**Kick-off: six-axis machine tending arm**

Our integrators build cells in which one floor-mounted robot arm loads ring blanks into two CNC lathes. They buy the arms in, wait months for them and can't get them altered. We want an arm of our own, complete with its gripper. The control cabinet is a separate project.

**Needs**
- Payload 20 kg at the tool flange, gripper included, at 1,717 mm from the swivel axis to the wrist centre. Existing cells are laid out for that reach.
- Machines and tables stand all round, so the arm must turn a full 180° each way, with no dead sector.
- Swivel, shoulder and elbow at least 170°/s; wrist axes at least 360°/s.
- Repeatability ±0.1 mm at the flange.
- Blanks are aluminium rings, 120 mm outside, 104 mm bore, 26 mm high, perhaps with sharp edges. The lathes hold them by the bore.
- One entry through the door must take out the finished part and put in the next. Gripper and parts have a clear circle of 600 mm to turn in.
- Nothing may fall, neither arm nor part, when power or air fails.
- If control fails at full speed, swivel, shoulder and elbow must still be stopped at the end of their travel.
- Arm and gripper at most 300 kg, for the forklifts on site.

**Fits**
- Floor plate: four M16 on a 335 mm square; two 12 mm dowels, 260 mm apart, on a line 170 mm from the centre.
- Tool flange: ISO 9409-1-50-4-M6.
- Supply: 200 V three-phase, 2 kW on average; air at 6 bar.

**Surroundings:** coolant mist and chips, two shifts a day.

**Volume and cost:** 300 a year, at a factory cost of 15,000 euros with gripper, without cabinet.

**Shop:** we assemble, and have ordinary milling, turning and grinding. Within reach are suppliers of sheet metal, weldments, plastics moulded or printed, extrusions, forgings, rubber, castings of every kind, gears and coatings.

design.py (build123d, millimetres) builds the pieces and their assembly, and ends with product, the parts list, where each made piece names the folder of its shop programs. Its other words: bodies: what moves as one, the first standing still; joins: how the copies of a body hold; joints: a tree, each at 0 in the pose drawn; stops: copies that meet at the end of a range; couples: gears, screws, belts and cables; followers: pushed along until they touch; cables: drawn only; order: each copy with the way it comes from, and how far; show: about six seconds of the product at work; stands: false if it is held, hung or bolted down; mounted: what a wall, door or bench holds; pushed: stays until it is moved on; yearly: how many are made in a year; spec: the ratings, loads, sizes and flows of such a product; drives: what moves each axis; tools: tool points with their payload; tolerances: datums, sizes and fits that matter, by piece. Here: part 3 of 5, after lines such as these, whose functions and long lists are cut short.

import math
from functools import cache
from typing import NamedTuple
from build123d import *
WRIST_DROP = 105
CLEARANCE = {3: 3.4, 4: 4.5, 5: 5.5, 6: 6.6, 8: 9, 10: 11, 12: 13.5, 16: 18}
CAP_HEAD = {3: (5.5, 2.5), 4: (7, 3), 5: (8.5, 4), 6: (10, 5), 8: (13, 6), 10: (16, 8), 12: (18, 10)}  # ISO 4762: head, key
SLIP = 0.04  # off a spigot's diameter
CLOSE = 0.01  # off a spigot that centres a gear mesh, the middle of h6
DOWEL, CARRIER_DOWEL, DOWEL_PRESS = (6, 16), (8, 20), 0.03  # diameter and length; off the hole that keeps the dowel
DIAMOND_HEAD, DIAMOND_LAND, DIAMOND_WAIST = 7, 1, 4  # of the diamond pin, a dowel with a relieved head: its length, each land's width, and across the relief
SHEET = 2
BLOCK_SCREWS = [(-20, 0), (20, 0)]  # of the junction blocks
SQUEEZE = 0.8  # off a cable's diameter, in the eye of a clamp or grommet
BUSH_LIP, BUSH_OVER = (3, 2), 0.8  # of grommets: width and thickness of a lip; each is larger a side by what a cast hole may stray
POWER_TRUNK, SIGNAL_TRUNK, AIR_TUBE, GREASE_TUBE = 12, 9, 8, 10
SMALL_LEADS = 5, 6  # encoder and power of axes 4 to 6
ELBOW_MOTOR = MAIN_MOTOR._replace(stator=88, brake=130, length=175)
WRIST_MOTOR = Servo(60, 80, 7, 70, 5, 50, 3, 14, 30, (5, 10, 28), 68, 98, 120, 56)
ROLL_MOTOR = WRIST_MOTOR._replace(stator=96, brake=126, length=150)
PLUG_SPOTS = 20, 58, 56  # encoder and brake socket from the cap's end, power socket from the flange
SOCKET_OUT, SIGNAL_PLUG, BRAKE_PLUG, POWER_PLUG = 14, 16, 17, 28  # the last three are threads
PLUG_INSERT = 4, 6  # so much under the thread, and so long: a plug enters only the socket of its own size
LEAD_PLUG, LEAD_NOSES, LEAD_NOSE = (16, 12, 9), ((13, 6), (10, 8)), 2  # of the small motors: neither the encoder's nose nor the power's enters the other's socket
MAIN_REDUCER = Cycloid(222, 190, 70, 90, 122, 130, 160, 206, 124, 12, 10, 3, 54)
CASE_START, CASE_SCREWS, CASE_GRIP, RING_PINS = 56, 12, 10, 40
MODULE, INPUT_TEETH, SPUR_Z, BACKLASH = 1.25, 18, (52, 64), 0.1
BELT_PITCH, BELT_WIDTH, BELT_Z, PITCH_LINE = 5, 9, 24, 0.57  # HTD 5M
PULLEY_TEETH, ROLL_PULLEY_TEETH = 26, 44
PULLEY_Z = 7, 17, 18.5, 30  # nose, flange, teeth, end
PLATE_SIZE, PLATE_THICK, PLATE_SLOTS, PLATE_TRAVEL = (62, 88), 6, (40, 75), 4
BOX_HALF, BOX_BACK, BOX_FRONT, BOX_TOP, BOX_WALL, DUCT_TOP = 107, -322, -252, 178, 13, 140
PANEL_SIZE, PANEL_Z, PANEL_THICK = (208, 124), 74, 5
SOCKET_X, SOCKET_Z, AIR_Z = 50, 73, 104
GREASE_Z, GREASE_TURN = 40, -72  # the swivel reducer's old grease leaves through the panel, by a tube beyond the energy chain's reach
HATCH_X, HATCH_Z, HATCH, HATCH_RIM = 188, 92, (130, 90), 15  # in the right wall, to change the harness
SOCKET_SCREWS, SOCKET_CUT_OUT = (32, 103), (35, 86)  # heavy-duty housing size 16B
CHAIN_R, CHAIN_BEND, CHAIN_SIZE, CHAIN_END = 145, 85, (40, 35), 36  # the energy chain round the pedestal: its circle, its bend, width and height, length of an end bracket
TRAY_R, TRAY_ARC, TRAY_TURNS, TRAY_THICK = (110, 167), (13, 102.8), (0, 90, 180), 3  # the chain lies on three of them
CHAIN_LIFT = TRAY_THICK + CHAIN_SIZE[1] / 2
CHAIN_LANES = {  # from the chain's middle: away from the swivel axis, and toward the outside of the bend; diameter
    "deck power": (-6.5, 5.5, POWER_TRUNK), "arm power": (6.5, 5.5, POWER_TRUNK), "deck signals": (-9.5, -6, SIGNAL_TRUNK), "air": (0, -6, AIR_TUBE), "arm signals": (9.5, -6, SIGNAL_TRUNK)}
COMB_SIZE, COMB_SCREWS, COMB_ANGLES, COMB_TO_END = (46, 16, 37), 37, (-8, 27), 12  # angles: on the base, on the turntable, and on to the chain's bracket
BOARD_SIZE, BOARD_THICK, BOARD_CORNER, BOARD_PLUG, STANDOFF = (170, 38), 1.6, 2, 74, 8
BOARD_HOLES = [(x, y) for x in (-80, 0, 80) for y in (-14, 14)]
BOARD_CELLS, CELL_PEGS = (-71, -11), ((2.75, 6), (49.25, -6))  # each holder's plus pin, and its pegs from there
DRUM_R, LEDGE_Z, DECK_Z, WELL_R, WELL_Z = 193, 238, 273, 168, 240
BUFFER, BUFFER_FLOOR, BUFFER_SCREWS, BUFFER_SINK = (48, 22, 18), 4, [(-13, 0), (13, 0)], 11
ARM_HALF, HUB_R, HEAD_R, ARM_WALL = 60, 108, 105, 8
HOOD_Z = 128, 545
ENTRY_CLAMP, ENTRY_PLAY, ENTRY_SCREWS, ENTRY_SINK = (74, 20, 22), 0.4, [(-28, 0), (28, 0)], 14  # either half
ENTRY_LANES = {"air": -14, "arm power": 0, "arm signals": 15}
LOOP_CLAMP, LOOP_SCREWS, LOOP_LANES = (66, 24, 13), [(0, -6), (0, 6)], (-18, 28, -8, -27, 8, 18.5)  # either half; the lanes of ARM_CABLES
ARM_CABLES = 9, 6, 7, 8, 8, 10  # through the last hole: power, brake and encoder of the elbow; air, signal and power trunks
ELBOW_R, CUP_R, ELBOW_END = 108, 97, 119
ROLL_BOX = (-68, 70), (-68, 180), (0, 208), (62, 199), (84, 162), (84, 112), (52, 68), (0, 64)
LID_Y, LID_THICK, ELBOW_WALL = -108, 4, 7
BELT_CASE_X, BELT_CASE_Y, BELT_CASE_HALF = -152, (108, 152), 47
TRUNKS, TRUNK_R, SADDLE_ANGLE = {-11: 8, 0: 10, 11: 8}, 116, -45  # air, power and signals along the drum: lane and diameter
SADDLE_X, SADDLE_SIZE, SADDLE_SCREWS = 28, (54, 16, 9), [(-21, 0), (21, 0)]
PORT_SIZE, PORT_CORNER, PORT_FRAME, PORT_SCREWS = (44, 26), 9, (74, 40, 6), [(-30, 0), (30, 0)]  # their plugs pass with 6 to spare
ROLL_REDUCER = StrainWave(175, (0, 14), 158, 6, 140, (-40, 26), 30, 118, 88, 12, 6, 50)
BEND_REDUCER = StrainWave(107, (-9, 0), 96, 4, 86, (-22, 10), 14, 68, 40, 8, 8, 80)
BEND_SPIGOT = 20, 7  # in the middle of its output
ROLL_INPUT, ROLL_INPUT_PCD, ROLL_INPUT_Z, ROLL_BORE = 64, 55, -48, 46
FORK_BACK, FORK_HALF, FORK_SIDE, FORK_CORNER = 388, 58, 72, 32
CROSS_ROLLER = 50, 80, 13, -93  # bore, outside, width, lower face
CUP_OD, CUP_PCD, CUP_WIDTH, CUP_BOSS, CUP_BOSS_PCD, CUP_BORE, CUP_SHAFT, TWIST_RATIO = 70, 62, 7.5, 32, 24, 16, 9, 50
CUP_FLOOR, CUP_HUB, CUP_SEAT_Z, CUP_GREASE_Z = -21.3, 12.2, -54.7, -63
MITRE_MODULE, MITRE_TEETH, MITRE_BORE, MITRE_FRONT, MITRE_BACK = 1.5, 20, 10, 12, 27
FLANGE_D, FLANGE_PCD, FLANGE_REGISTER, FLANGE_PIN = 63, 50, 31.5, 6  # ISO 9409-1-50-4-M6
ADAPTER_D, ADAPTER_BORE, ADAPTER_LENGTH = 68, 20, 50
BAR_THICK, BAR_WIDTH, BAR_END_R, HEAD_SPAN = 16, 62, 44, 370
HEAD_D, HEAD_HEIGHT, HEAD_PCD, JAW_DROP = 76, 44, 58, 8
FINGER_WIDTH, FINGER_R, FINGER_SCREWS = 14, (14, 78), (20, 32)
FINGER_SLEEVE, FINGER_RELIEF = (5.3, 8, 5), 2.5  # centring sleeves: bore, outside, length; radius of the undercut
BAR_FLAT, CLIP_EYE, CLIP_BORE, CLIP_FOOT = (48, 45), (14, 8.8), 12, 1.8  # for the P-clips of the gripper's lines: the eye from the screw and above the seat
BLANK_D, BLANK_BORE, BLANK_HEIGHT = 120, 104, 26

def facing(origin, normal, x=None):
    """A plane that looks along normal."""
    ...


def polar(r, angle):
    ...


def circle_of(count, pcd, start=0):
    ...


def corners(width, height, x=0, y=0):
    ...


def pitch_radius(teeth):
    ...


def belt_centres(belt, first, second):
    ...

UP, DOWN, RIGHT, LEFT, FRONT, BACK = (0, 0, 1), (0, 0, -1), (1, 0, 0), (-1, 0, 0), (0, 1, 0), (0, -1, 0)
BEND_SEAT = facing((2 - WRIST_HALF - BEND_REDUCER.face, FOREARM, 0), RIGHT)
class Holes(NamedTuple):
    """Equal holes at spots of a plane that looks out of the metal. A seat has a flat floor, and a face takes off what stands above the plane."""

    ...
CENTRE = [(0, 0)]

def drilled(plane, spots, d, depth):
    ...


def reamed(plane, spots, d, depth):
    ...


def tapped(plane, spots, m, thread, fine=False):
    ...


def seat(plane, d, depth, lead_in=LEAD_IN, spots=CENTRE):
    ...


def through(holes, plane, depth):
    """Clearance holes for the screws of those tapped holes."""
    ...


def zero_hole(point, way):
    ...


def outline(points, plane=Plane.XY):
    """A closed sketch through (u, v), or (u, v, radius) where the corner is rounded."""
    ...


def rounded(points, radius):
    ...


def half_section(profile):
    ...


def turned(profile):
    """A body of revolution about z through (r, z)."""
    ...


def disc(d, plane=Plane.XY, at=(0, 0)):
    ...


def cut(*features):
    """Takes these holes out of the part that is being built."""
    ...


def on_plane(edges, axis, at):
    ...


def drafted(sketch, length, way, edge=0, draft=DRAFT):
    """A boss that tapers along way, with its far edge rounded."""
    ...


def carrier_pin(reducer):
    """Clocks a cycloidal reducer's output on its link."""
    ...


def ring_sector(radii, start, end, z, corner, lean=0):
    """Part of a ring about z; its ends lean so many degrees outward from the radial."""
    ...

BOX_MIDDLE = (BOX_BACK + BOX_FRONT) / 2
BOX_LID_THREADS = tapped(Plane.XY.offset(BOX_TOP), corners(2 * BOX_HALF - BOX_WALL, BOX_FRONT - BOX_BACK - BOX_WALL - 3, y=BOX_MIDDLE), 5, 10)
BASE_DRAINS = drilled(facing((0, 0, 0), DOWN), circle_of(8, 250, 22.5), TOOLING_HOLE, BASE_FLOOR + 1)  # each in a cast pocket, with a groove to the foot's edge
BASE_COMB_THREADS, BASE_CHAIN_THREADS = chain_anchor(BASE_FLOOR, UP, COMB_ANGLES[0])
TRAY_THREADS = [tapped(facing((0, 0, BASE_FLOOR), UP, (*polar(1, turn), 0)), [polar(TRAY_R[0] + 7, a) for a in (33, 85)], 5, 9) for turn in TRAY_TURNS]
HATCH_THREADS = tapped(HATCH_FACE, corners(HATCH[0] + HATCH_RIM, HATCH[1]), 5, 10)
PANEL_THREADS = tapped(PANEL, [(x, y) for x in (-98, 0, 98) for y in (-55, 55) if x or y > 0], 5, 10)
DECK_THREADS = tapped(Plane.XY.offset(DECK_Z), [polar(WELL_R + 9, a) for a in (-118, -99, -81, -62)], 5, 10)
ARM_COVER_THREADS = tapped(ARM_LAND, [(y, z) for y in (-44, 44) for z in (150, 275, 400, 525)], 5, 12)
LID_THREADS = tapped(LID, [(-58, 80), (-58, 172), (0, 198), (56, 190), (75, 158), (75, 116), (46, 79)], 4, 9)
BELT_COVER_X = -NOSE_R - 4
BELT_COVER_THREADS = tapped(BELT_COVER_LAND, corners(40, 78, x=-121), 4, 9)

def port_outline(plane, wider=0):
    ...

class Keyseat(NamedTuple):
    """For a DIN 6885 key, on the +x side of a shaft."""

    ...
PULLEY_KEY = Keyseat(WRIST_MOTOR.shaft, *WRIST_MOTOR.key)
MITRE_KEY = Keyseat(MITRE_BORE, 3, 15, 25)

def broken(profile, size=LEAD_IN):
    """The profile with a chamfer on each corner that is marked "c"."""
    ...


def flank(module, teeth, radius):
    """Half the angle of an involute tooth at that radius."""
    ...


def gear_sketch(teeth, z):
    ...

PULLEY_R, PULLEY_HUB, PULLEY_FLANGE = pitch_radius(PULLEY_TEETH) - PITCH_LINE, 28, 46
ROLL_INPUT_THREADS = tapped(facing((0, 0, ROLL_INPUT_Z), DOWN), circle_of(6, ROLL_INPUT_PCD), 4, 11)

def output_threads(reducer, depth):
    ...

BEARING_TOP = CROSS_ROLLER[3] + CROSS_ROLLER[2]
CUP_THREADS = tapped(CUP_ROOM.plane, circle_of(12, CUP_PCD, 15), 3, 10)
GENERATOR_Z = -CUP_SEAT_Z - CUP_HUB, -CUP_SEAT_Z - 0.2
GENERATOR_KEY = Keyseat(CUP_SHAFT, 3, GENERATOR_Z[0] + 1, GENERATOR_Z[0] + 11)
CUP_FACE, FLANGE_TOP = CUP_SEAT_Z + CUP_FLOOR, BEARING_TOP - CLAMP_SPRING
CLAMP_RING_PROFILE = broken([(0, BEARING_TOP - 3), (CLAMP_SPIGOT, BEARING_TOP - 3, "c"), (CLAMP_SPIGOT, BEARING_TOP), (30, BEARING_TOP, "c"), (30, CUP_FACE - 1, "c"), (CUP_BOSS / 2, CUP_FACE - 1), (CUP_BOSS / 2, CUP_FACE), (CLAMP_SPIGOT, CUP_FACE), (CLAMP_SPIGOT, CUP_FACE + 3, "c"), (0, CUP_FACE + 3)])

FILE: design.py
TOOL_FLANGE_PROFILE = broken([
    (0, 6 - WRIST_DROP), (FLANGE_REGISTER / 2, 6 - WRIST_DROP), (FLANGE_REGISTER / 2, -WRIST_DROP, "c"), (FLANGE_D / 2, -WRIST_DROP, "c"), (FLANGE_D / 2, CROSS_ROLLER[3], "c"), (CROSS_ROLLER[0] / 2, CROSS_ROLLER[3]),
    (CROSS_ROLLER[0] / 2, FLANGE_TOP, "c"), (CUP_BORE / 2, FLANGE_TOP, "c"), (CUP_BORE / 2, FLANGE_TOP - 4), (0, FLANGE_TOP - 4)])
FLEXSPLINE_THREADS = tapped(Plane.XY.offset(FLANGE_TOP), circle_of(8, CUP_BOSS_PCD), 5, 9)
CLAMP_RING_HOLES = through(FLEXSPLINE_THREADS, Plane.XY.offset(CUP_FACE), CUP_FACE - BEARING_TOP)
TOOL_THREADS = tapped(facing((0, 0, -WRIST_DROP), DOWN), circle_of(4, FLANGE_PCD, 45), 6, 8)
TOOL_PIN = reamed(TOOL_THREADS.plane, [(FLANGE_PCD / 2, 0)], FLANGE_PIN, 9.5)


def make_clamp_ring():
    with BuildPart() as ring:
        revolve(half_section(CLAMP_RING_PROFILE), Axis.Z)
        cut(CLAMP_RING_HOLES)
    return ring.part


def make_tool_flange():
    with BuildPart() as flange:
        revolve(half_section(TOOL_FLANGE_PROFILE), Axis.Z)
        cut(FLEXSPLINE_THREADS, TOOL_THREADS, TOOL_PIN)
    return flange.part


# ---------------------------------------------------------------- Gripper
REGISTER_R, BAR_Z = (FLANGE_REGISTER - SLIP) / 2, (-ADAPTER_LENGTH, -ADAPTER_LENGTH - BAR_THICK)
ADAPTER_PROFILE = broken([(ADAPTER_BORE / 2, BAR_Z[0] - 4), (REGISTER_R, BAR_Z[0] - 4, "c"), (REGISTER_R, BAR_Z[0]), (ADAPTER_D / 2, BAR_Z[0], "c"), (ADAPTER_D / 2, 0, "c"), (REGISTER_R, 0), (REGISTER_R, 5, "c"), (ADAPTER_BORE / 2, 5)])
ADAPTER_HOLES = drilled(Plane.XY, TOOL_THREADS.spots, CLEARANCE[6], ADAPTER_LENGTH + 1)
ADAPTER_ZERO = zero_hole((0, ADAPTER_D / 2, -12), FRONT)
ADAPTER_PINS = [reamed(plane, TOOL_PIN.spots, FLANGE_PIN - DOWEL_PRESS, 9) for plane in (Plane.XY, facing((0, 0, BAR_Z[0]), DOWN))]


def make_adapter():
    with BuildPart() as adapter:
        revolve(half_section(ADAPTER_PROFILE), Axis.Z)
        cut(ADAPTER_HOLES, *ADAPTER_PINS, ADAPTER_ZERO)
    return adapter.part


BAR_TOP, BAR_UNDER = Plane.XY.offset(BAR_Z[0]), facing((0, 0, BAR_Z[1]), DOWN)
HEAD_AT, HEAD_SPIGOT = [(side * HEAD_SPAN / 2, 0) for side in (-1, 1)], 30
BAR_REGISTER = seat(BAR_TOP, FLANGE_REGISTER, 5)
BAR_PIN = reamed(BAR_TOP, TOOL_PIN.spots, FLANGE_PIN, BAR_THICK + 2)
BAR_HOLES = drilled(BAR_TOP, TOOL_THREADS.spots + [(x + u, v) for x, _ in HEAD_AT for u, v in circle_of(3, HEAD_PCD, 60 * (x > 0))], CLEARANCE[6], BAR_THICK + 1)
BAR_SPOTS = seat(BAR_UNDER, 11, 7, 0, TOOL_THREADS.spots)
BAR_SEATS = seat(BAR_UNDER, HEAD_SPIGOT, 3, spots=HEAD_AT)

BAR_SLOTS = 92, 84, 30  # from the middle, length, width
BAR_CLIP = tapped(facing((CLIP_EYE[0], BAR_FLAT[1], sum(BAR_Z) / 2), FRONT, LEFT), CENTRE, 5, 10)


def bar_outline():
    with BuildSketch(BAR_TOP) as bar:
        Rectangle(HEAD_SPAN, BAR_WIDTH)
        with Locations(*HEAD_AT, (0, 0)):
            Circle(BAR_END_R)
        add(outline([(-BAR_FLAT[0] - 8, BAR_WIDTH / 2 - 2), (BAR_FLAT[0] + 8, BAR_WIDTH / 2 - 2), (BAR_FLAT[0] / 2, BAR_FLAT[1], 10), (-BAR_FLAT[0] / 2, BAR_FLAT[1], 10)]))
        fillet(bar.vertices().filter_by(lambda v: abs(abs(v.Y) - BAR_WIDTH / 2) < 1e-3), 25)
        with GridLocations(2 * BAR_SLOTS[0], 0, 2, 1):
            SlotOverall(*BAR_SLOTS[1:], mode=Mode.SUBTRACT)
    return bar.sketch


def make_gripper_bar():
    with BuildPart() as bar:
        extrude(bar_outline(), -BAR_THICK)
        cut(BAR_REGISTER, BAR_PIN, BAR_HOLES, BAR_SPOTS, BAR_SEATS, BAR_CLIP)
    return bar.part


FINGER_THICK, GRIP_R = 12, BLANK_D / 2
FINGER_OUTLINE = [
    (FINGER_R[0], 0), (GRIP_R - 6, 0), (GRIP_R - 6, -5, 2.5), (FINGER_R[1], -5), (FINGER_R[1], -FINGER_THICK), (GRIP_R + 9, -FINGER_THICK, 2.5), (GRIP_R + 9, -30), (GRIP_R + 2, -30), (GRIP_R, -27),
    (GRIP_R, -FINGER_THICK), (FINGER_R[0], -FINGER_THICK)]
FINGER_HOLES = drilled(Plane.XY, [(r, 0) for r in FINGER_SCREWS], CLEARANCE[5], FINGER_THICK + 1)
FINGER_SEATS = seat(Plane.XY, FINGER_SLEEVE[1], FINGER_SLEEVE[2] / 2 + 0.2, 0, FINGER_HOLES.spots)
BLANK_PROFILE = broken([(BLANK_BORE / 2, -BLANK_HEIGHT, "c"), (GRIP_R, -BLANK_HEIGHT, "c"), (GRIP_R, 0, "c"), (BLANK_BORE / 2, 0, "c")], 2)


def finger_outline(plane):
    """The corner between shelf and gripping face is undercut, so that a sharp-edged blank seats flat."""
    with BuildSketch(plane) as side:
        add(outline(FINGER_OUTLINE))
        with Locations((GRIP_R - FINGER_RELIEF / 2, -FINGER_THICK - FINGER_RELIEF / 2)):
            Circle(FINGER_RELIEF, mode=Mode.SUBTRACT)
    return side.sketch


def make_finger():
    with BuildPart() as finger:
        extrude(finger_outline(Plane.XZ), FINGER_WIDTH / 2, both=True)
        cut(FINGER_HOLES, FINGER_SEATS)
    return finger.part


def make_ring_blank():
    with BuildPart() as blank:
        revolve(half_section(BLANK_PROFILE), Axis.Z)
    return blank.part


# ---------------------------------------------------------------- Buffer of shoulder and elbow
def buffer_block():
    with BuildPart() as block:
        extrude(outline(rounded(corners(*BUFFER[:2]), 3)), BUFFER[2], taper=1)
        fillet(on_plane(block.edges(), "Z", BUFFER[2]), 1)
    return block.part


def make_buffer():
    """90 Shore A; the screws' heads lie so deep that it squeezes by three fifths before a lug reaches them."""
    with BuildPart() as buffer:
        add(buffer_block())
        for spot in BUFFER_SCREWS:
            add(Pos(*spot) * turned([(0, 0), (CLEARANCE[5] / 2 + 0.1, 0), (CLEARANCE[5] / 2, BUFFER_FLOOR), (BUFFER_SINK / 2, BUFFER_FLOOR), (BUFFER_SINK / 2 + 0.3, BUFFER[2]), (0, BUFFER[2])]), mode=Mode.SUBTRACT)
    return buffer.part


# ---------------------------------------------------------------- Sheet covers and plates; z = 0 on the face that seats
DECK_BLOCK_AT = Pos(0, -136)
STUD, DECK_EARTH, ARM_EARTH, LID_EARTH = 5, (72, -130), (20, 410), (-32, 120)  # each of these covers has an earth stud, flush outside
DECK_COVER_X, DECK_COVER_FRONT = (-98, 92), -104
BOARD_SPOTS = [(x, y + BOX_MIDDLE) for x, y in BOARD_HOLES]
SOCKET_THREADS = tapped(Plane.XY.offset(PANEL_THICK), [p for side in (-1, 1) for p in corners(*SOCKET_SCREWS, side * SOCKET_X, SOCKET_Z - PANEL_Z)], 4, PANEL_THICK + 2)
MOTOR_PLATE_THREADS = tapped(Plane.XY.offset(PLATE_THICK), circle_of(4, WRIST_MOTOR.pcd, 45), WRIST_MOTOR.screw, PLATE_THICK + 2)


def block_spots(place):
    return [tuple((place * Pos(*spot)).position)[:2] for spot in BLOCK_SCREWS]


def screw_holes(*patterns):
    """Round holes in the sketch that is being built."""
    for spots, d in patterns:
        with BuildSketch(mode=Mode.PRIVATE) as holes:
            with Locations(*spots):
                Circle(d / 2)
        add(holes.sketch, mode=Mode.SUBTRACT)


def make_box_lid():
    with BuildPart() as lid:
        with BuildSketch():
            add(outline(rounded(corners(2 * BOX_HALF, BOX_FRONT - BOX_BACK, y=BOX_MIDDLE), 4)))
            screw_holes((BOX_LID_THREADS.spots, CLEARANCE[5]), (BOARD_SPOTS, 4.2))
        extrude(amount=SHEET)
    return lid.part


def make_connector_panel():
    with BuildPart() as panel:
        with BuildSketch():
            RectangleRounded(*PANEL_SIZE, 4)
            with Locations(*[(side * SOCKET_X, SOCKET_Z - PANEL_Z) for side in (-1, 1)]):
                RectangleRounded(*SOCKET_CUT_OUT, 2, mode=Mode.SUBTRACT)
            screw_holes((PANEL_THREADS.spots, CLEARANCE[5]), ([(0, z - PANEL_Z) for z in (AIR_Z, GREASE_Z)], 16.5))
        extrude(amount=PANEL_THICK)
        cut(SOCKET_THREADS)
    return panel.part


def make_deck_cover():
    with BuildPart() as cover:
        with BuildSketch() as plan:
            Circle(WELL_R + 17)
            add(outline(corners(DECK_COVER_X[1] - DECK_COVER_X[0], 100, sum(DECK_COVER_X) / 2, DECK_COVER_FRONT - 50)), mode=Mode.INTERSECT)
            fillet(plan.vertices(), 5)
            screw_holes((DECK_THREADS.spots, CLEARANCE[5]), (block_spots(DECK_BLOCK_AT), CLEARANCE[4]), ([DECK_EARTH], STUD))
        extrude(amount=SHEET)
    return cover.part


def make_arm_cover():
    with BuildPart() as cover:
        with BuildSketch():
            add(outline(rounded(corners(2 * ARM_HALF - 16, HOOD_Z[1] - HOOD_Z[0] - 19, y=sum(HOOD_Z) / 2 + 1.5), 8)))
            screw_holes((ARM_COVER_THREADS.spots, CLEARANCE[5]), ([ARM_EARTH], STUD))
        extrude(amount=SHEET)
    return cover.part


def make_roll_lid():
    with BuildPart() as lid:
        with BuildSketch():
            add(outline(rounded(ROLL_BOX, 16)))
            screw_holes((LID_THREADS.spots, CLEARANCE[4]), ([LID_EARTH], STUD))
        extrude(amount=LID_THICK)
    return lid.part


def make_belt_cover():
    with BuildPart() as cover:
        with BuildSketch():
            add(outline(rounded(corners(BELT_COVER_X - BELT_CASE_X - 4, 2 * BELT_CASE_HALF - 2, (BELT_COVER_X + BELT_CASE_X) / 2), 5)))
            screw_holes((BELT_COVER_THREADS.spots, CLEARANCE[4]))
        extrude(amount=SHEET)
    return cover.part


def make_motor_plate():
    """Slides in its slots to tighten a belt."""
    with BuildPart() as plate:
        with BuildSketch():
            RectangleRounded(*PLATE_SIZE, 5)
            Circle(WRIST_MOTOR.spigot / 2 + 0.15, mode=Mode.SUBTRACT)
            with Locations(*corners(*PLATE_SLOTS)):
                SlotCenterToCenter(PLATE_TRAVEL, 5, mode=Mode.SUBTRACT)
        extrude(amount=PLATE_THICK)
        cut(MOTOR_PLATE_THREADS)
    return plate.part


def make_belt_guide():
    """Keeps the belt on a motor's pulley and the pulley on its shaft."""
    with BuildPart() as guide:
        with BuildSketch():
            Circle(PULLEY_FLANGE / 2)
            screw_holes((CENTRE, CLEARANCE[4]))
        extrude(amount=1)
    return guide.part


def make_hatch_cover():
    with BuildPart() as cover:
        with BuildSketch():
            RectangleRounded(HATCH[0] + 2 * HATCH_RIM, HATCH[1] + 2 * HATCH_RIM - 2, 5)
            screw_holes((HATCH_THREADS.spots, CLEARANCE[5]))
        extrude(amount=SHEET)
    return cover.part


def make_chain_tray():
    """A smooth bed for the energy chain."""
    with BuildPart() as tray:
        with BuildSketch():
            add(ring_sector(TRAY_R, *TRAY_ARC, 0, 1))
            screw_holes((TRAY_THREADS[0].spots, CLEARANCE[5]), (BASE_DRAINS.spots, 8))
        extrude(amount=TRAY_THICK)
    return tray.part


# ---------------------------------------------------------------- Cable clamps; the cables run along y, and are laid in with their plugs on
def clamp_bar(size, low, high, eyes, screws):
    """One layer of a clamp. eyes: x, z and diameter of each cable; they squeeze its sheath, and open toward both ends."""
    width, length, _ = size
    with BuildPart() as bar:
        with BuildSketch(Plane.XY.offset(low)):
            RectangleRounded(width, length, 1)
            screw_holes(screws)
        extrude(amount=high - low)
        for x, z, d in eyes:
            r, end = (d - SQUEEZE) / 2, length / 2
            add(facing((x, 0, z), FRONT) * turned([(0, -end), (d / 2, -end), (r, 3 - end), (r, end - 3), (d / 2, end), (0, end)]), mode=Mode.SUBTRACT)
    return bar.part


COMB_EYES = [(u, CHAIN_LIFT - v, d) for u, v, d in CHAIN_LANES.values()]
COMB_LEVELS = sorted({0, *(z for _, z, _ in COMB_EYES), COMB_SIZE[2]})


def make_comb_layer(layer):
    """Foot, bar or cap of the comb at either end of the energy chain."""
    return clamp_bar(COMB_SIZE, *COMB_LEVELS[layer:layer + 2], COMB_EYES, (BASE_COMB_THREADS.spots, CLEARANCE[4]))


def make_entry_clamp():
    """Two of them grip the shoulder's loop and shut the mouth of the lower arm's trough; z = 0 between them."""
    with BuildPart() as half:
        add(clamp_bar(ENTRY_CLAMP, 0, ENTRY_CLAMP[2], [(x, 0, CHAIN_LANES[name][2]) for name, x in ENTRY_LANES.items()], (ENTRY_SCREWS, CLEARANCE[5])))
        cut(seat(Plane.XY.offset(ENTRY_CLAMP[2]), 10, ENTRY_SINK, 0, ENTRY_SCREWS))
    return half.part


def make_loop_clamp():
    """Two of them take the pull of the elbow's loops off the junction block's plugs; z = 0 between them."""
    return clamp_bar(LOOP_CLAMP, 0, LOOP_CLAMP[2], [(x, 0, d) for x, d in zip(LOOP_LANES, ARM_CABLES)], (LOOP_SCREWS, CLEARANCE[5]))


def saddle_bar(low, high):
    return clamp_bar(SADDLE_SIZE, low, high, [(x, TRUNK_R, d) for x, d in TRUNKS.items()], (SADDLE_SCREWS, CLEARANCE[5]))


def make_cable_saddle():
    """With its cap it holds the trunks on the elbow's drum, where their loop ends; x is the elbow axis."""
    with BuildPart() as saddle:
        add(saddle_bar(ELBOW_R - 4, TRUNK_R))
        add(drafted(disc(2 * ELBOW_R, Plane.YZ.offset(-SADDLE_X)), ELBOW_END, RIGHT), mode=Mode.SUBTRACT)
    return saddle.part


def make_saddle_cap():
    return saddle_bar(TRUNK_R, TRUNK_R + SADDLE_SIZE[2])


def make_port_frame():
    """Holds the lip of the grommet down on the elbow's spout."""
    with BuildPart() as frame:
        with BuildSketch():
            RectangleRounded(PORT_FRAME[0], PORT_SIZE[1] + 4, 4)
            add(port_outline(Plane.XY, -1), mode=Mode.SUBTRACT)
            screw_holes((PORT_SCREWS, CLEARANCE[5]))
        extrude(amount=PORT_FRAME[2])
        extrude(outline(corners(PORT_SIZE[0] + 6, PORT_FRAME[1])), 0.85 * BUSH_LIP[1], mode=Mode.SUBTRACT)
    return frame.part


# ---------------------------------------------------------------- Circuit board
def make_battery_board():
    """Keeps the six encoders' turn counts while the cabinet is off."""
    with BuildPart() as board:
        with BuildSketch():
            RectangleRounded(*BOARD_SIZE, BOARD_CORNER)
            screw_holes((BOARD_HOLES, 3.2), ([(x + u, v) for x in BOARD_CELLS for u, v in CELL_PEGS], 2.6))
        extrude(amount=BOARD_THICK)
    return board.part


# ---------------------------------------------------------------- Bought: fasteners, bearings and seals
def ring_profile(bore, outside, start, end):
    return [(bore / 2, start), (outside / 2, start), (outside / 2, end), (bore / 2, end)]


def hexagon(across, plane):
    with BuildSketch(plane) as sketch:
        RegularPolygon(across / 2, 6, major_radius=False)
    return sketch.sketch


def shank(m, length):
    return [(0, -length), (m / 2 - 0.5, -length), (m / 2, 0.5 - length), (m / 2, 0)]


@cache
def make_cap_screw(m, length):
    head, key = CAP_HEAD[m]
    with BuildPart() as screw:
        revolve(half_section([*shank(m, length), (head / 2, 0), (head / 2, 0.9 * m), (head / 2 - 0.1 * m, m), (0, m)]), Axis.Z)
        extrude(hexagon(key, Plane.XY.offset(m)), -0.55 * m, mode=Mode.SUBTRACT)
    return screw.part


@cache
def make_button_screw(m, length):
    with BuildPart() as screw:
        revolve(half_section([*shank(m, length), (0.95 * m, 0), (0.95 * m, 0.1 * m), (0.72 * m, 0.38 * m), (0.4 * m, 0.55 * m), (0, 0.55 * m)]), Axis.Z)
        extrude(hexagon(0.6 * m, Plane.XY.offset(0.55 * m)), -0.33 * m, mode=Mode.SUBTRACT)
    return screw.part


def make_set_screw(m, length):
    with BuildPart() as screw:
        revolve(half_section([*shank(m, length), (0, 0)]), Axis.Z)
        extrude(hexagon(m / 2, Plane.XY), -m / 2, mode=Mode.SUBTRACT)
    return screw.part


def make_slot_screw():
    """A cap screw M4 x 16 with its captive washer; z = 0 under the washer."""
    with BuildPart() as screw:
        add(Pos(0, 0, 0.8) * make_cap_screw(4, 16))
        extrude(disc(9), 0.8)
    return screw.part


def make_stud():
    """Self-clinching; z = 0 on the sheet's outer face."""
    return turned([(0, 0), (STUD / 2, 0), (STUD / 2, 14.5), (STUD / 2 - 0.5, 15), (0, 15)])


def make_nut(m, across, height):
    with BuildPart() as nut:
        extrude(hexagon(across, Plane.XY), height)
        Hole(m / 2)
    return nut.part


TOOTHED_WASHER = 5.3, 10, 0.6  # DIN 6798 A


def make_toothed_washer():
    with BuildPart() as washer:
        with BuildSketch():
            Circle(TOOTHED_WASHER[1] / 2)
            with PolarLocations(TOOTHED_WASHER[1] / 2, 12):
                Rectangle(2.4, 0.5, mode=Mode.SUBTRACT)
            screw_holes((CENTRE, TOOTHED_WASHER[0]))
        extrude(amount=TOOTHED_WASHER[2])
    return washer.part


def make_grease_plug():
    with BuildPart() as plug:
        revolve(half_section([*shank(8, 9), (4, 1), (7.5, 1), (7.5, 2), (0, 2)]), Axis.Z)
        extrude(hexagon(13, Plane.XY.offset(2)), 5)
    return plug.part


def make_eye_bolt():
    with BuildPart() as bolt:
        revolve(half_section([*shank(10, 17), (12.5, 0), (12.5, 3.6), (2.8, 8), (0, 8)]), Axis.Z)
        with Locations(Location((0, 0, 22.5), (90, 0, 0))):
            Torus(17.5, 5)
    return bolt.part


def make_dowel(d, length):
    return turned(broken([(0, 0), (d / 2, 0, "c"), (d / 2, length, "c"), (0, length)]))


def fitted_dowel(hole, size):
    """Pressed in by the reducer's maker, and drawn as one with its output."""
    return hole.places(1.2 - hole.depth)[0] * make_dowel(size[0] - CLOSE, size[1])


def make_diamond_pin():
    """The shank stands on z = 0 and the head hangs below; its lands look along y."""
    d, shank, head = DOWEL[0], DOWEL[1] - DIAMOND_HEAD, (DOWEL[0] - SLIP) / 2
    with BuildPart() as pin:
        revolve(half_section(broken([(0, -DIAMOND_HEAD), (head, -DIAMOND_HEAD, "c"), (head, 0), (d / 2, 0), (d / 2, shank, "c"), (0, shank)])), Axis.Z)
        for side in (-1, 1):
            relief = [(DIAMOND_LAND / 2, -head), (d, -head), (d, head), (DIAMOND_LAND / 2, head), (DIAMOND_WAIST / 2, 0)]
            extrude(outline([(side * x, y) for x, y in relief]), DIAMOND_HEAD, dir=DOWN, mode=Mode.SUBTRACT)
    return pin.part


def make_key(keyseat):
    with BuildPart() as key:
        extrude(keyseat.sketch(), keyseat.width)
    return key.part


def make_sleeve(bore, outside, length):
    return turned(ring_profile(bore, outside, 0, length))


def make_o_ring(bore):
    with BuildPart() as ring:
        Torus(bore / 2 + 1, 1)
    return ring.part


@cache
def make_race(bore, outside, width, outer):
    """One ring of a rolling bearing; the balls or rollers are drawn as a ridge on the inner one."""
    middle, ridge, gap = (bore + outside) / 4, (outside - bore) / 10, 0.05 * outer
    edge = middle + (0.3 if outer else -ridge)
    track = [(edge, 0), (edge, width / 2 - ridge - gap), (middle + gap, width / 2 - ridge - gap), (middle + ridge + gap, width / 2), (middle + gap, width / 2 + ridge + gap), (edge, width / 2 + ridge + gap), (edge, width)]
    if outer:
        edge = middle + 0.6 * ridge
        track = [(edge, 0), (edge, width / 2 - 0.4 * ridge - gap), track[3], (edge, width / 2 + 0.4 * ridge + gap), (edge, width)]
    back = outside / 2 if outer else bore / 2
    return turned(broken([*track, (back, width, "c"), (back, 0, "c")], 0.3))


def make_shaft_seal(bore, outside, width):
    """The lip and the open side look toward +z."""
    b, o = bore / 2, outside / 2
    return turned([(o, 0), (o, width), (o - 1.2, width), (o - 1.2, 1.2), (b + 1.6, 1.2), (b + 1.4, width - 1), (b, width - 1), (b, width - 2), (b + 0.6, 0)])


# ---------------------------------------------------------------- Bought: servo motors, with their sockets on +x
def socket_seats(motor):
    """Where the encoder, brake and power plugs of a large motor sit: distance from the axis, z, thread."""
    side = motor.frame / 2 + SOCKET_OUT
    return (motor.cap / 2 + SOCKET_OUT, PLUG_SPOTS[0] - motor.length, SIGNAL_PLUG), (side - 4, PLUG_SPOTS[1] - motor.length, BRAKE_PLUG), (side + 4, -PLUG_SPOTS[2], POWER_PLUG)


def lead_seats(motor):
    """The faces of a small motor's encoder and power socket; x is the way of the lead. The wrist motors have both on the cap's end, behind the fork's windows."""
    if motor is WRIST_MOTOR:
        return [facing((0, side * 9, -motor.length - 4), DOWN) for side in (-1, 1)]
    return [facing((motor.cap / 2 + 12, 0, z), RIGHT, DOWN) for z in (PLUG_SPOTS[0] / 2 + 2 - motor.length, 14 - motor.stator)]


def lead_thread(face):
    return tapped(face.offset(-LEAD_NOSE), CENTRE, 3, 3.5)._replace(depth=4)


def lead_nose(face, which, play=0):
    """One corner is cut off, as its key."""
    x, y = (size / 2 + play for size in LEAD_NOSES[which])
    return outline([(-x, -y), (x, -y), (x, y - 2), (x - 2, y), (-x, y)], face)


def lead_socket(motor, which, height):
    """Adds a socket to the section of a small motor that is being built."""
    face = lead_seats(motor)[which]
    extrude(outline(rounded(corners(20, 17), 3), face), height, dir=-face.z_dir)
    extrude(lead_nose(face, which, 0.1), LEAD_NOSE + 0.1, dir=-face.z_dir, mode=Mode.SUBTRACT)
    cut(lead_thread(face))


def motor_section(motor, z, notched=True):
    with BuildSketch(Plane.XY.offset(z)) as section:
        Rectangle(motor.frame, motor.frame)
        Circle(motor.corner / 2, mode=Mode.INTERSECT)
        if notched:
            with PolarLocations(motor.pcd / 2 + 2 * motor.screw, 4, 45):
                RectangleRounded(4.8 * motor.screw, 4.8 * motor.screw, motor.screw, rotation=45, mode=Mode.SUBTRACT)
    return section.sketch


def motor_socket(motor, which):
    """Adds a socket to the section of a large motor that is being built."""
    out, z, d = socket_seats(motor)[which]
    extrude(outline(rounded(corners(d + 12, d + 10, y=z), 4), Plane.YZ.offset(out - 10)), -16)
    extrude(disc(d, Plane.YZ.offset(out - 10), (0, z)), 10)
    extrude(disc(d - PLUG_INSERT[0] + 0.2, Plane.YZ.offset(out), (0, z)), -PLUG_INSERT[1] - 1, mode=Mode.SUBTRACT)


@cache
def make_motor_stator(motor):
    with BuildPart() as stator:
        extrude(motor_section(motor, 0, False), -motor.flange)
        extrude(motor_section(motor, -motor.flange), motor.flange - motor.stator)
        extrude(disc(motor.spigot - CLOSE), motor.spigot_length)
        if motor.frame > 100:
            revolve(half_section(ring_profile(motor.spigot - 3, motor.spigot + 1, 1.2, 3.9)), Axis.Z, mode=Mode.SUBTRACT)
            # cooling ribs
            with BuildSketch(Plane.XY.offset(-motor.flange - 10)):
                with PolarLocations(motor.frame / 2, 4):
                    with GridLocations(0, 16, 1, 4):
                        Rectangle(5, 7)
            extrude(amount=motor.flange + 16 - motor.stator, mode=Mode.SUBTRACT)
            motor_socket(motor, 2)
        if motor is ROLL_MOTOR:
            lead_socket(motor, 1, 16)
        shaft = motor.shaft / 2 + 1.55
        revolve(half_section([(0, motor.spigot_length), (shaft, motor.spigot_length), (shaft, -motor.flange), (0.27 * motor.frame + 0.4, -motor.flange), (0.27 * motor.frame + 0.4, 8 - motor.stator), (shaft, 8 - motor.stator), (shaft, -motor.stator), (0, -motor.stator)]), Axis.Z, mode=Mode.SUBTRACT)
        cut(drilled(Plane.XY, circle_of(4, motor.pcd, 45), CLEARANCE[motor.screw], motor.flange + 1))
    return stator.part


@cache
def make_motor_brake(motor):
    with BuildPart() as brake:
        if motor is ELBOW_MOTOR:
            revolve(half_section([(0, -motor.stator), (59, -motor.stator), (59, -motor.brake, 8), (0, -motor.brake)]), Axis.Z)
        else:
            extrude(motor_section(motor, -motor.stator), motor.stator - motor.brake)
        if motor.frame > 100:
            motor_socket(motor, 1)
        revolve(half_section([(0, -motor.stator), (0.33 * motor.frame, -motor.stator), (0.33 * motor.frame, -motor.stator - 7), (motor.shaft / 2 + 2, -motor.stator - 7), (motor.shaft / 2 + 2, -motor.brake), (0, -motor.brake)]), Axis.Z, mode=Mode.SUBTRACT)
    return brake.part


@cache
def make_motor_encoder(motor):
    r, end = motor.cap / 2, 1 - motor.length
    with BuildPart() as cap:
        revolve(half_section([(r, -motor.brake), (r - 1, end, r / 4), (0.45 * r, end), (0.45 * r, end - 1), (0, end - 1), (0, end + 3), (r - 7, end + 3), (r - 7, -motor.brake)]), Axis.Z)
        if motor.frame > 100:
            motor_socket(motor, 0)
        elif motor is ROLL_MOTOR:
            lead_socket(motor, 0, 16)
        else:
            for which in (0, 1):
                lead_socket(motor, which, 8)
    return cap.part


def shaft_thread(motor):
    return tapped(Plane.XY.offset(motor.shaft_length), CENTRE, *((6, 16) if motor.frame > 100 else (4, 10)))


@cache
def make_motor_rotor(motor):
    """Shaft with its key, magnets, brake disc and code disc."""
    r, magnets, back = motor.shaft / 2 + 1.5, 0.27 * motor.frame, -motor.stator
    with BuildPart() as rotor:
        revolve(half_section(broken([
            (0, motor.shaft_length), (motor.shaft / 2 - 0.005, motor.shaft_length, "c"), (motor.shaft / 2 - 0.005, PULLEY_Z[0]), (r, PULLEY_Z[0]), (r, -motor.flange - 0.1), (magnets, -motor.flange - 0.1), (magnets, back + 8.1), (r, back + 8.1),
            (r, back - 2), (0.3 * motor.frame, back - 2), (0.3 * motor.frame, back - 6), (r, back - 6), (r, -motor.brake - 6), (motor.cap / 4 + 4, -motor.brake - 6), (motor.cap / 4 + 4, -motor.brake - 8), (0, -motor.brake - 8)])), Axis.Z)
        extrude(Keyseat(motor.shaft, *motor.key).sketch(), motor.key[0])
        cut(shaft_thread(motor))
    return rotor.part


def plug_reach(thread):
    """From the socket's mouth to the elbow, and from the elbow to the cable."""
    return 0.85 * thread + 1.5, 1.7 * thread + 10


@cache
def make_motor_plug(thread):
    elbow, outlet = plug_reach(thread)
    r = 0.55 * thread
    with BuildPart() as plug:
        revolve(half_section(broken([(thread / 2, -9), (r + 2.5, -9, "c"), (r + 2.5, 5, "c"), (r - 0.5, 5), (r - 0.5, elbow), (0, elbow), (0, 0), (thread / 2, 0)])), Axis.Z)
        extrude(disc(thread - PLUG_INSERT[0]), -PLUG_INSERT[1])
        with Locations((0, 0, elbow)):
            Sphere(r + 0.5)
        add(Plane.YZ.shift_origin((0, 0, elbow)) * turned(broken([(0, 0), (r - 1, 0), (r - 1, 0.35 * outlet), (r + 1.5, 0.35 * outlet, "c"), (r + 1.5, 0.65 * outlet, "c"), (r - 1.5, 0.65 * outlet), (r - 1.5, 0.8 * outlet), (r + 2, 0.8 * outlet, "c"), (r + 2, outlet, "c"), (0, outlet)])))
    return plug.part


def make_lead_plug(which):
    """With its captive screw; the lead leaves toward +x."""
    with BuildPart() as plug:
        extrude(outline(rounded(corners(*LEAD_PLUG[:2]), 2)), LEAD_PLUG[2])
        extrude(lead_nose(Plane.XY, which), LEAD_NOSE, dir=DOWN)
        revolve(half_section([*shank(3, LEAD_NOSE + 3), (2.5, 0), (2.5, LEAD_PLUG[2] + 1), (0, LEAD_PLUG[2] + 1)]), Axis.Z)
    return plug.part


# ---------------------------------------------------------------- Bought: reducers
def crank_circle(reducer):
    return circle_of(reducer.cranks, MODULE * (INPUT_TEETH + reducer.spur_teeth))


def cycloid_ratio(reducer):
    return 1 + RING_PINS * reducer.spur_teeth / INPUT_TEETH


def main_bearing(reducer):
    """Bore, outside, width, and where each of the two angular contact bearings begins."""
    return reducer.output - 12, reducer.pilot - 18, 10, (SPUR_Z[1] + 7, reducer.case_end - 16)


@cache
def make_cycloid_case(reducer):
    _, outside, width, (first, second) = main_bearing(reducer)
    pilot, pins = (reducer.pilot - CLOSE) / 2, outside / 2 - 4
    shroud = MODULE * (INPUT_TEETH / 2 + reducer.spur_teeth + 1) + 1.5
    spots = circle_of(CASE_SCREWS, reducer.pcd, 15)
    with BuildPart() as case:
        revolve(half_section(broken([
            (outside / 2, SPUR_Z[1]), (shroud, SPUR_Z[1]), (shroud, CASE_START), (pilot, CASE_START, "c"), (pilot, CASE_START + 3), (reducer.pilot / 2 - 1.5, CASE_START + 3), (reducer.pilot / 2 - 1.5, CASE_START + 5.7), (pilot, CASE_START + 5.7), (pilot, reducer.seat),
            (reducer.od / 2, reducer.seat, "c"), (reducer.od / 2, reducer.flange_end, "c"), (pilot, reducer.flange_end), (pilot, reducer.case_end, "c"), (outside / 2, reducer.case_end),
            (outside / 2, second), (pins, second), (pins, first + width), (outside / 2, first + width)])), Axis.Z)
        face = Plane.XY.offset(reducer.flange_end)
        cut(drilled(face, spots, CLEARANCE[8], reducer.flange_end - reducer.seat + 1), seat(face, 14, reducer.flange_end - reducer.seat - CASE_GRIP, 0, spots))
    return case.part


CRANK_PROFILE = [(0, SPUR_Z[0] + 0.5), (8, SPUR_Z[0] + 0.5), (8, 78), (11, 78), (11, 92), (8, 92), (8, 100), (0, 100)]


@cache
def make_cycloid_carrier(reducer):
    """Carrier and lobed discs, drawn as one."""
    bore, outside, width, (first, second) = main_bearing(reducer)
    start, shoulder, discs, output = SPUR_Z[1] + 2, bore / 2 + 3, outside / 2 - 4.2, (reducer.output - SLIP) / 2
    with BuildPart() as carrier:
        revolve(half_section(broken([
            (15, start), (shoulder, start), (shoulder, first), (bore / 2, first), (bore / 2, first + width + 0.5), (discs, first + width + 0.5), (discs, second - 0.5), (bore / 2, second - 0.5), (bore / 2, second + width),
            (output, second + width), (output, reducer.face, "c"), (4, reducer.face), (4, start + 14), (15, start + 14)])), Axis.Z)
        room = turned([(r + 0.05 * bool(r), z + (0.05 if z > 80 else -0.05)) for r, z in CRANK_PROFILE])
        add([Pos(*spot) * room for spot in crank_circle(reducer)], mode=Mode.SUBTRACT)
        cut(carrier_threads(reducer))
        add(fitted_dowel(carrier_pin(reducer), CARRIER_DOWEL))
    return carrier.part


def carrier_threads(reducer):
    holes = output_threads(reducer, 20 if reducer is MAIN_REDUCER else 16)
    return holes._replace(depth=holes.thread + 1)


@cache
def make_cycloid_crank(reducer):
    with BuildPart() as crank:
        revolve(half_section(CRANK_PROFILE), Axis.Z)
        extrude(gear_sketch(reducer.spur_teeth, SPUR_Z[0] + 0.5), SPUR_Z[1] - SPUR_Z[0] - 1, dir=UP)
    return crank.part


@cache
def make_main_bearing(reducer):
    bore, outside, width, _ = main_bearing(reducer)
    return turned(broken([(r, z, "c") for r, z in ring_profile(bore + 0.1, outside, 0.05, width - 0.05)], 1))


def make_strain_wave_housing(unit, bore):
    (low, high), (start, end), inner = unit.flange, unit.ends, unit.output / 2 + 0.05
    with BuildPart() as housing:
        revolve(half_section(broken([
            (bore / 2 + 0.05, start), ((unit.body - CLOSE) / 2, start, "c"), ((unit.body - CLOSE) / 2, low), (unit.od / 2, low, "c"), (unit.od / 2, high, "c"), ((unit.body - CLOSE) / 2, high), ((unit.body - CLOSE) / 2, end, "c"),
            (inner, end), (inner, 8), (inner + 3, 5), (inner, 2), (inner, start + 5), (bore / 2 + 0.05, start + 5)])), Axis.Z)
        cut(drilled(Plane.XY.offset(high), circle_of(12, unit.pcd, 15), CLEARANCE[unit.screw], high - low + 1))
    return housing.part


def make_strain_wave_output(unit, bore, pin):
    """Output flange, crossed rollers and flexspline."""
    r, start = (unit.output - SLIP) / 2, unit.ends[0] + 6
    spigot, tip = (BEND_SPIGOT[0] - CLOSE) / 2, unit.face + BEND_SPIGOT[1]
    middle = [(bore / 2, 0), (bore / 2, unit.face)] if bore else [(0, 0), (0, tip), (spigot, tip, "c"), (spigot, unit.face)]
    with BuildPart() as output:
        revolve(half_section(broken([*middle, (r, unit.face, "c"), (r, 8), (r + 3, 5), (r, 2), (r, 0), (r - 3, 0), (r - 3, start), (r - 4, start), (r - 4, 0)])), Axis.Z)
        cut(output_threads(unit, 11)._replace(depth=11.5))
        if unit is BEND_REDUCER:
            add(fitted_dowel(pin, DOWEL))
        else:
            cut(pin)
    return output.part


def make_roll_input():
    """Hollow input shaft with the wave generator."""
    cam, start, sleeve = ROLL_REDUCER.output / 2 - 4.2, ROLL_REDUCER.ends[0] + 5.1, ROLL_BORE / 2 + 3
    with BuildPart() as shaft:
        revolve(half_section(broken([(ROLL_BORE / 2, ROLL_INPUT_Z), ((ROLL_INPUT - SLIP) / 2, ROLL_INPUT_Z, "c"), ((ROLL_INPUT - SLIP) / 2, start), (cam, start), (cam, start + 10), (sleeve, start + 10), (sleeve, -0.1), (ROLL_BORE / 2, -0.1)])), Axis.Z)
        cut(ROLL_INPUT_THREADS)
    return shaft.part


def make_bend_input():
    """Input shaft with its key and the wave generator; z as on a motor, so that the same pulley fits."""
    seat_z = -FORK_SIDE - BEND_SEAT.origin.X
    cam, start = BEND_REDUCER.output / 2 - 4.2, seat_z - BEND_REDUCER.ends[0] - 5.1
    with BuildPart() as shaft:
        revolve(half_section(broken([(0, PULLEY_Z[3]), (6.995, PULLEY_Z[3], "c"), (6.995, PULLEY_Z[0]), (8.5, PULLEY_Z[0]), (8.5, start), (cam, start), (cam, start - 8), (8.5, start - 8), (8.5, seat_z + 0.1), (0, seat_z + 0.1)])), Axis.Z)
        extrude(PULLEY_KEY.sketch(), PULLEY_KEY.width)
    return shaft.part


CUP_R_TEETH, CUP_BOSS_THICK = 25.3, 4.3


def make_circular_spline():
    with BuildPart() as spline:
        revolve(half_section(broken([(CUP_R_TEETH + 0.1, 0), ((CUP_OD - CLOSE) / 2, 0, "c"), ((CUP_OD - CLOSE) / 2, CUP_WIDTH, "c"), (CUP_R_TEETH + 0.1, CUP_WIDTH)])), Axis.Z)
        cut(drilled(Plane.XY.offset(CUP_WIDTH), CUP_THREADS.spots, CLEARANCE[3], CUP_WIDTH + 1))
    return spline.part

def make_flexspline():
    r, boss, floor = CUP_R_TEETH, CUP_BOSS / 2, CUP_FLOOR
    with BuildPart() as cup:
        revolve(half_section([(CUP_BORE / 2, floor), (boss, floor), (boss, floor + 0.3), (r - 0.3, floor + 0.3, 2.5), (r - 0.3, -0.6), (r, 0), (r, CUP_WIDTH), (r - 1, CUP_WIDTH), (r - 1, floor + 1, 1.8), (boss, floor + 1), (boss, floor + CUP_BOSS_THICK), (CUP_BORE / 2, floor + CUP_BOSS_THICK)]), Axis.Z)
        cut(drilled(Plane.XY.offset(floor + CUP_BOSS_THICK), FLEXSPLINE_THREADS.spots, CLEARANCE[5], 6))
    return cup.part


def make_wave_generator():
    """Hub, Oldham coupling and cam, drawn as one: the cam floats and centres itself in the flexspline. z as on the twist shaft."""
    start, end = GENERATOR_Z[0], -CUP_SEAT_Z
    with BuildPart() as generator:
        revolve(half_section(broken([(CUP_SHAFT / 2, start), (10.5, start), (10.5, end - 7.2), (19.5, end - 7.2), (19.5, end - 5), (22, end - 5), (22, end - 7.2), (CUP_R_TEETH - 1.1, end - 7.2), (CUP_R_TEETH - 1.1, end, "c"), (CUP_SHAFT / 2, end)])), Axis.Z)
        extrude(GENERATOR_KEY.hub_sketch(start), end - start, mode=Mode.SUBTRACT)
    return generator.part


MITRE_SET_SCREW = tapped(facing((10, 0, 23), RIGHT), CENTRE, 4, 5)


@cache
def make_mitre_gear():
    """The apex of the cones is the origin."""
    cone, slant = MITRE_MODULE * MITRE_TEETH / 2 * math.sqrt(2), math.sqrt(0.5)
    teeth, small = 2 * cone / MITRE_MODULE, 0.72
    side = [polar(r, flank(MITRE_MODULE, teeth, r) - 0.12) for r in (cone + k * MITRE_MODULE for k in (-1.5, -0.8, -0.3, 0.3, 1))]
    tooth = [(x - cone, y) for x, y in side] + [(x - cone, -y) for x, y in side[::-1]]
    root = ((cone - 1.25 * MITRE_MODULE) * slant, (cone + 1.25 * MITRE_MODULE) * slant)
    with BuildPart() as one:
        loft([outline([(u * k, v * k) for u, v in tooth], Plane((cone * k * slant, 0, cone * k * slant), x_dir=(1, 0, -1), z_dir=(1, 0, 1))) for k in (small, 1)], ruled=True)
    with BuildPart() as gear:
        revolve(half_section(broken([(MITRE_BORE / 2, MITRE_FRONT + 0.5), (root[0] * small - 1, MITRE_FRONT + 0.5), (root[0] * small, root[1] * small), root, (root[0] - 2.5, root[1] + 2.5), (10, root[1] + 2.5), (10, MITRE_BACK, "c"), (MITRE_BORE / 2, MITRE_BACK)])), Axis.Z)
        add([Rot(0, 0, 360 * k / MITRE_TEETH) * one.part for k in range(MITRE_TEETH)])
        extrude(MITRE_KEY.hub_sketch(MITRE_FRONT), MITRE_BACK, mode=Mode.SUBTRACT)
        cut(MITRE_SET_SCREW)
    return gear.part


def belt_run(belt, second):
    """Centre distance, slope and length of a straight run."""
    centres = belt_centres(belt, PULLEY_TEETH, second)
    slope = math.asin((pitch_radius(PULLEY_TEETH) - pitch_radius(second)) / centres)
    return centres, slope, centres * math.cos(slope)


def pulley_turns(belt, second, phase=0):
    """The angles at which the motor's pulley and the driven one have a groove under a tooth of the belt."""
    _, slope, run = belt_run(belt, second)
    return [math.degrees(math.pi / 2 - slope - (phase * BELT_PITCH - start) / pitch_radius(teeth)) for start, teeth in ((0, PULLEY_TEETH), (run, second))]


def make_belt(belt, second, phase=0):
    """Round the motor's pulley at the origin and the driven one on +x."""
    (centres, slope, run), r1, r2 = belt_run(belt, second), pitch_radius(PULLEY_TEETH), pitch_radius(second)
    wrap = r2 * (math.pi - 2 * slope)

    def point(s, h):
        s %= belt * BELT_PITCH
        if s < run:
            return (r1 + h) * math.sin(slope) + s * math.cos(slope), (r1 + h) * math.cos(slope) - s * math.sin(slope)
        if s < run + wrap:
            x, y = polar(r2 + h, math.degrees(math.pi / 2 - slope - (s - run) / r2))
            return centres + x, y
        if s < 2 * run + wrap:
            x, y = point(2 * run + wrap - s - 1e-9, h)
            return x, -y
        return polar(r1 + h, math.degrees(slope - math.pi / 2 - (s - 2 * run - wrap) / r1))

    tooth = [(-1.9, 0), (-1.52, 0.4), (-1.15, 1.5), (0, 2.06), (1.15, 1.5), (1.52, 0.4), (1.9, 0)]
    inside = [point((k + phase) * BELT_PITCH + u, 0.02 - PITCH_LINE - depth) for k in range(belt) for u, depth in tooth]
    (x1, y1), (x2, y2), back = point(0, 1.17), point(run, 1.17), 1.17
    with BuildPart() as part:
        with BuildSketch():
            with BuildLine():
                Line((x1, y1), (x2, y2))
                ThreePointArc((x2, y2), (centres + r2 + back, 0), (x2, -y2))
                Line((x2, -y2), (x1, -y1))
                ThreePointArc((x1, -y1), (-r1 - back, 0), (x1, y1))
            make_face()
            Polygon(*inside[::-1], align=None, mode=Mode.SUBTRACT)
        extrude(amount=BELT_WIDTH / 2, both=True)
    return part.part


# ---------------------------------------------------------------- Bought: connectors, air parts and gripper heads
HOOD_SIZE = 43, 94


def make_base_socket():
    """Bulkhead housing of a size 16B heavy-duty connector, with its insert and locking levers."""
    end = HOOD_SIZE[1] / 2
    with BuildPart() as socket:
        extrude(outline(rounded(corners(HOOD_SIZE[0], SOCKET_SCREWS[1] + 10), 4)), 4)
        extrude(outline(rounded(corners(*HOOD_SIZE), 4), Plane.XY.offset(4)), 23)
        extrude(outline(rounded(corners(SOCKET_CUT_OUT[0] - 1, SOCKET_CUT_OUT[1] - 2), 2)), -14)
        for x in (-23.5, 22):
            for side in (-1, 1):
                extrude(outline([(side * (end - 23), 10, 3), (side * (end - 2), 10, 3), (side * (end - 1), 42, 3), (side * (end - 13), 40, 3)], Plane.YZ.offset(x)), 1.5)
        with Locations(*[(0, side * (end - 13), 16) for side in (-1, 1)]):
            Cylinder(3, 49, rotation=(0, 90, 0))
        cut(drilled(Plane.XY.offset(4), corners(*SOCKET_SCREWS), CLEARANCE[4], 5))
    return socket.part


def make_plug_hood():
    with BuildPart() as hood:
        extrude(outline(rounded(corners(*HOOD_SIZE), 4), Plane.XY.offset(27)), 78, taper=1)
        fillet(on_plane(hood.edges(), "Z", 105), 2)
        extrude(hexagon(32, Plane.XY.offset(105)), 9)
        revolve(half_section([(0, 114), (14, 114), (14, 120), (16, 120), (16, 134, 5), (0, 134)]), Axis.Z)
    return hood.part


@cache
def make_gland(thread, length, bore, height):
    """A threaded fitting with a hexagon, and a way through it."""
    with BuildPart() as gland:
        revolve(half_section([(0, -length), (thread / 2, -length), (thread / 2, 0), (0.55 * thread, 0), (0.55 * thread, height - 12), (0.7 * thread, height - 12), (0.7 * thread, height, 2), (0, height)]), Axis.Z)
        extrude(hexagon(1.3 * thread, Plane.XY), 5)
        Hole(bore / 2)
    return gland.part


def make_grease_outlet():
    """The plug is pulled while new grease is pumped in at the top."""
    with BuildPart() as outlet:
        add(make_gland(16, 14, GREASE_TUBE, 24))
        revolve(half_section([(0, 14), (GREASE_TUBE / 2, 14), (GREASE_TUBE / 2, 28), (7, 28), (7, 32, 1), (0, 32)]), Axis.Z)
    return outlet.part


GLAND_ELBOW = 24, 24  # from the seat to the corner, and on to the mouth


def make_elbow_gland(thread, length, bore):
    """The cable leaves toward +x, close to the wall."""
    corner, mouth = GLAND_ELBOW
    with BuildPart() as gland:
        revolve(half_section([(0, -length), (thread / 2, -length), (thread / 2, 0), (0.55 * thread, 0), (0.55 * thread, corner + 0.6 * thread, 3), (0, corner + 0.6 * thread)]), Axis.Z)
        extrude(hexagon(1.3 * thread, Plane.XY), 4)
        add(facing((0, 0, corner), RIGHT) * turned([(0, 0), (0.45 * thread, 0), (0.45 * thread, mouth - 12), (0.65 * thread, mouth - 12), (0.65 * thread, mouth, 2), (0, mouth)]))
        cut(drilled(facing((0, 0, -length), DOWN), CENTRE, bore + 2, length + corner + bore / 2 + 0.5), drilled(facing((mouth, 0, corner), RIGHT), CENTRE, bore, mouth))
    return gland.part


# Place and diameter of each cable
DECK_EYES = {name: (spot, CHAIN_LANES[name][2]) for name, spot in (("arm power", (-1, 8)), ("arm signals", (8, -5)), ("air", (-5, -8)))}
LEAD_EYES = list(zip([(-4, 0), (4, 0)], SMALL_LEADS))
ARM_EYES = [(polar(15, angle), d) for angle, d in zip((210, 330, 90, 150, 270, 30), ARM_CABLES)]


def make_bush(hole, wall, eyes=()):
    """Shuts a hole; z = 0 is the face that its lip lies on. One that holds cables has a second lip behind the wall."""
    free, lip, thick = hole / 2 + BUSH_OVER, hole / 2 + min(BUSH_LIP[0], hole / 12), BUSH_LIP[1]
    end = [(0, -wall - 2 * thick), (free - 1, -wall - 2 * thick), (lip, -wall - thick), (lip, -wall), (free, -wall)] if eyes else [(0, -wall), (free - 1, -wall), (free, 1 - wall)]
    with BuildPart() as bush:
        revolve(half_section([*end, (free, 0), (lip, 0), (lip, thick, 1), (0, thick)]), Axis.Z)
        cut(*[drilled(Plane.XY.offset(thick), [spot], d - SQUEEZE, wall + 4 * thick) for spot, d in eyes])
    return bush.part


def make_port_bush():
    with BuildPart() as bush:
        extrude(port_outline(Plane.XY, 2), BUSH_LIP[1])
        extrude(port_outline(Plane.XY, BUSH_OVER), -12)
        chamfer(bush.faces().sort_by(Axis.Z)[0].edges(), 1)
        cut(*[drilled(Plane.XY.offset(BUSH_LIP[1]), [(x, 0)], d - SQUEEZE, 16) for x, d in TRUNKS.items()])
    return bush.part


def make_chain_bracket():
    """The energy chain's first link snaps into the eyes of its cheeks."""
    width, height = CHAIN_SIZE
    with BuildPart() as bracket:
        extrude(outline([(-CHAIN_END / 2, 0), (CHAIN_END / 2, 0), (CHAIN_END / 2, TRAY_THICK + height, 15), (-CHAIN_END / 2, TRAY_THICK + height, 15)], Plane.YZ), width / 2, both=True)
        extrude(outline(corners(width - 8, CHAIN_END), Plane.XY.offset(TRAY_THICK)), height, mode=Mode.SUBTRACT)
        extrude(disc(10, Plane.YZ, (0, CHAIN_LIFT)), width / 2, both=True, mode=Mode.SUBTRACT)
        cut(drilled(Plane.XY.offset(TRAY_THICK), BASE_CHAIN_THREADS.spots, CLEARANCE[5], TRAY_THICK + 1))
    return bracket.part


def make_ring_terminal():
    with BuildPart() as terminal:
        with BuildSketch():
            Circle(5)
            Rectangle(12, 5, align=(Align.MIN, Align.CENTER))
            Circle(2.65, mode=Mode.SUBTRACT)
        extrude(amount=1)
        extrude(disc(5.5, Plane.YZ.offset(10), (0, 2.8)), 9)
    return terminal.part


class Block(NamedTuple):
    """A junction block, where a trunk divides."""

    size: tuple
    sockets: dict  # for each cable: the face that it is on, its two other coordinates, and the diameter of its plug
    holes: Holes

    def mouth(self, name):
        way, u, v, _ = self.sockets[name]
        length, width, height = self.size
        return facing((way[0] * length / 2, u, v) if way[0] else (u, way[1] * width / 2, v) if way[1] else (u, v, -height), way)

    def plug_length(self, name):
        return 0.6 * self.sockets[name][3]


BLOCK_THREADS = tapped(Plane.XY, BLOCK_SCREWS, 4, 11)
DECK_BLOCK = Block((72, 44, 22), {
    "power": (DOWN, 17, -6, 28), "signals": (DOWN, -12, -6, 18), "cover": (RIGHT, 6, -5, 8),
    "swivel power": (LEFT, 11, -11, 20), "swivel brake": (FRONT, 9, -11, 14), "swivel encoder": (FRONT, 27, -11, 12),
    "shoulder power": (LEFT, -11, -11, 20), "shoulder brake": (FRONT, -9, -11, 14), "shoulder encoder": (FRONT, -27, -11, 12)}, BLOCK_THREADS)
ARM_BLOCK_GRIP = 31  # the screws' heads are sunk
ARM_BLOCK = Block((66, 40, 38), {
    "power": (FRONT, -4, -22, 28), "signals": (FRONT, 22, -22, 18), "casting": (FRONT, -28, -6, 8), "cover": (BACK, 27, -32, 8),
    "elbow power": (BACK, -22, -11, 18), "elbow encoder": (BACK, -14, -29, 12), "elbow brake": (BACK, 26, -19, 14),
    "onward power": (BACK, 10, -11, 20), "onward signals": (BACK, 3, -29, 16)}, drilled(facing((0, 0, -38), DOWN), BLOCK_SCREWS, CLEARANCE[5], 39))
ROLL_BLOCK = Block((96, 34, 34), {
    "power": (BACK, 16, -12, 20), "signals": (BACK, 37, -10, 16), "gripper": (BACK, 37, -27, 12), "cover": (BACK, 6, -28, 8),
    **{f"{axis} {lead}": (BACK, x, z, d) for axis, x in (("roll", -39), ("twist", -23), ("bend", -7)) for lead, z, d in (("encoder", -9, 11), ("power", -25, 14))}}, BLOCK_THREADS)


def make_junction_block(block):
    """Drawn with a plug in each socket; power, brake and encoder plugs differ in size."""
    with BuildPart() as part:
        extrude(outline(rounded(corners(*block.size[:2]), 1)), -block.size[2])
        for name, (*_, d) in block.sockets.items():
            r, length = d / 2, block.plug_length(name)
            add(block.mouth(name) * turned([(0, 0), (r - 1, 0), (r - 1, 1), (r, 1), (r, 0.6 * length), (0.8 * r, 0.6 * length), (0.7 * r, length), (0, length)]))
        cut(block.holes)
        if block is ARM_BLOCK:
            cut(seat(block.holes.plane, 10, block.size[2] - ARM_BLOCK_GRIP, 0, BLOCK_SCREWS))
    return part.part


def make_p_clip():
    """Band and lining, drawn as one; the screw is at the origin and the bundle runs along y."""
    with BuildPart() as clip:
        with BuildSketch(Plane.XZ):
            add(outline([(-6, 0), (CLIP_EYE[0], 0), (CLIP_EYE[0], CLIP_FOOT), (-6, CLIP_FOOT)]))
            with Locations(CLIP_EYE):
                Circle(CLIP_EYE[1] - 0.05)
                Circle(CLIP_BORE / 2, mode=Mode.SUBTRACT)
        extrude(amount=6, both=True)
        cut(drilled(Plane.XY.offset(CLIP_FOOT), CENTRE, 5.3, CLIP_FOOT + 1))
    return clip.part
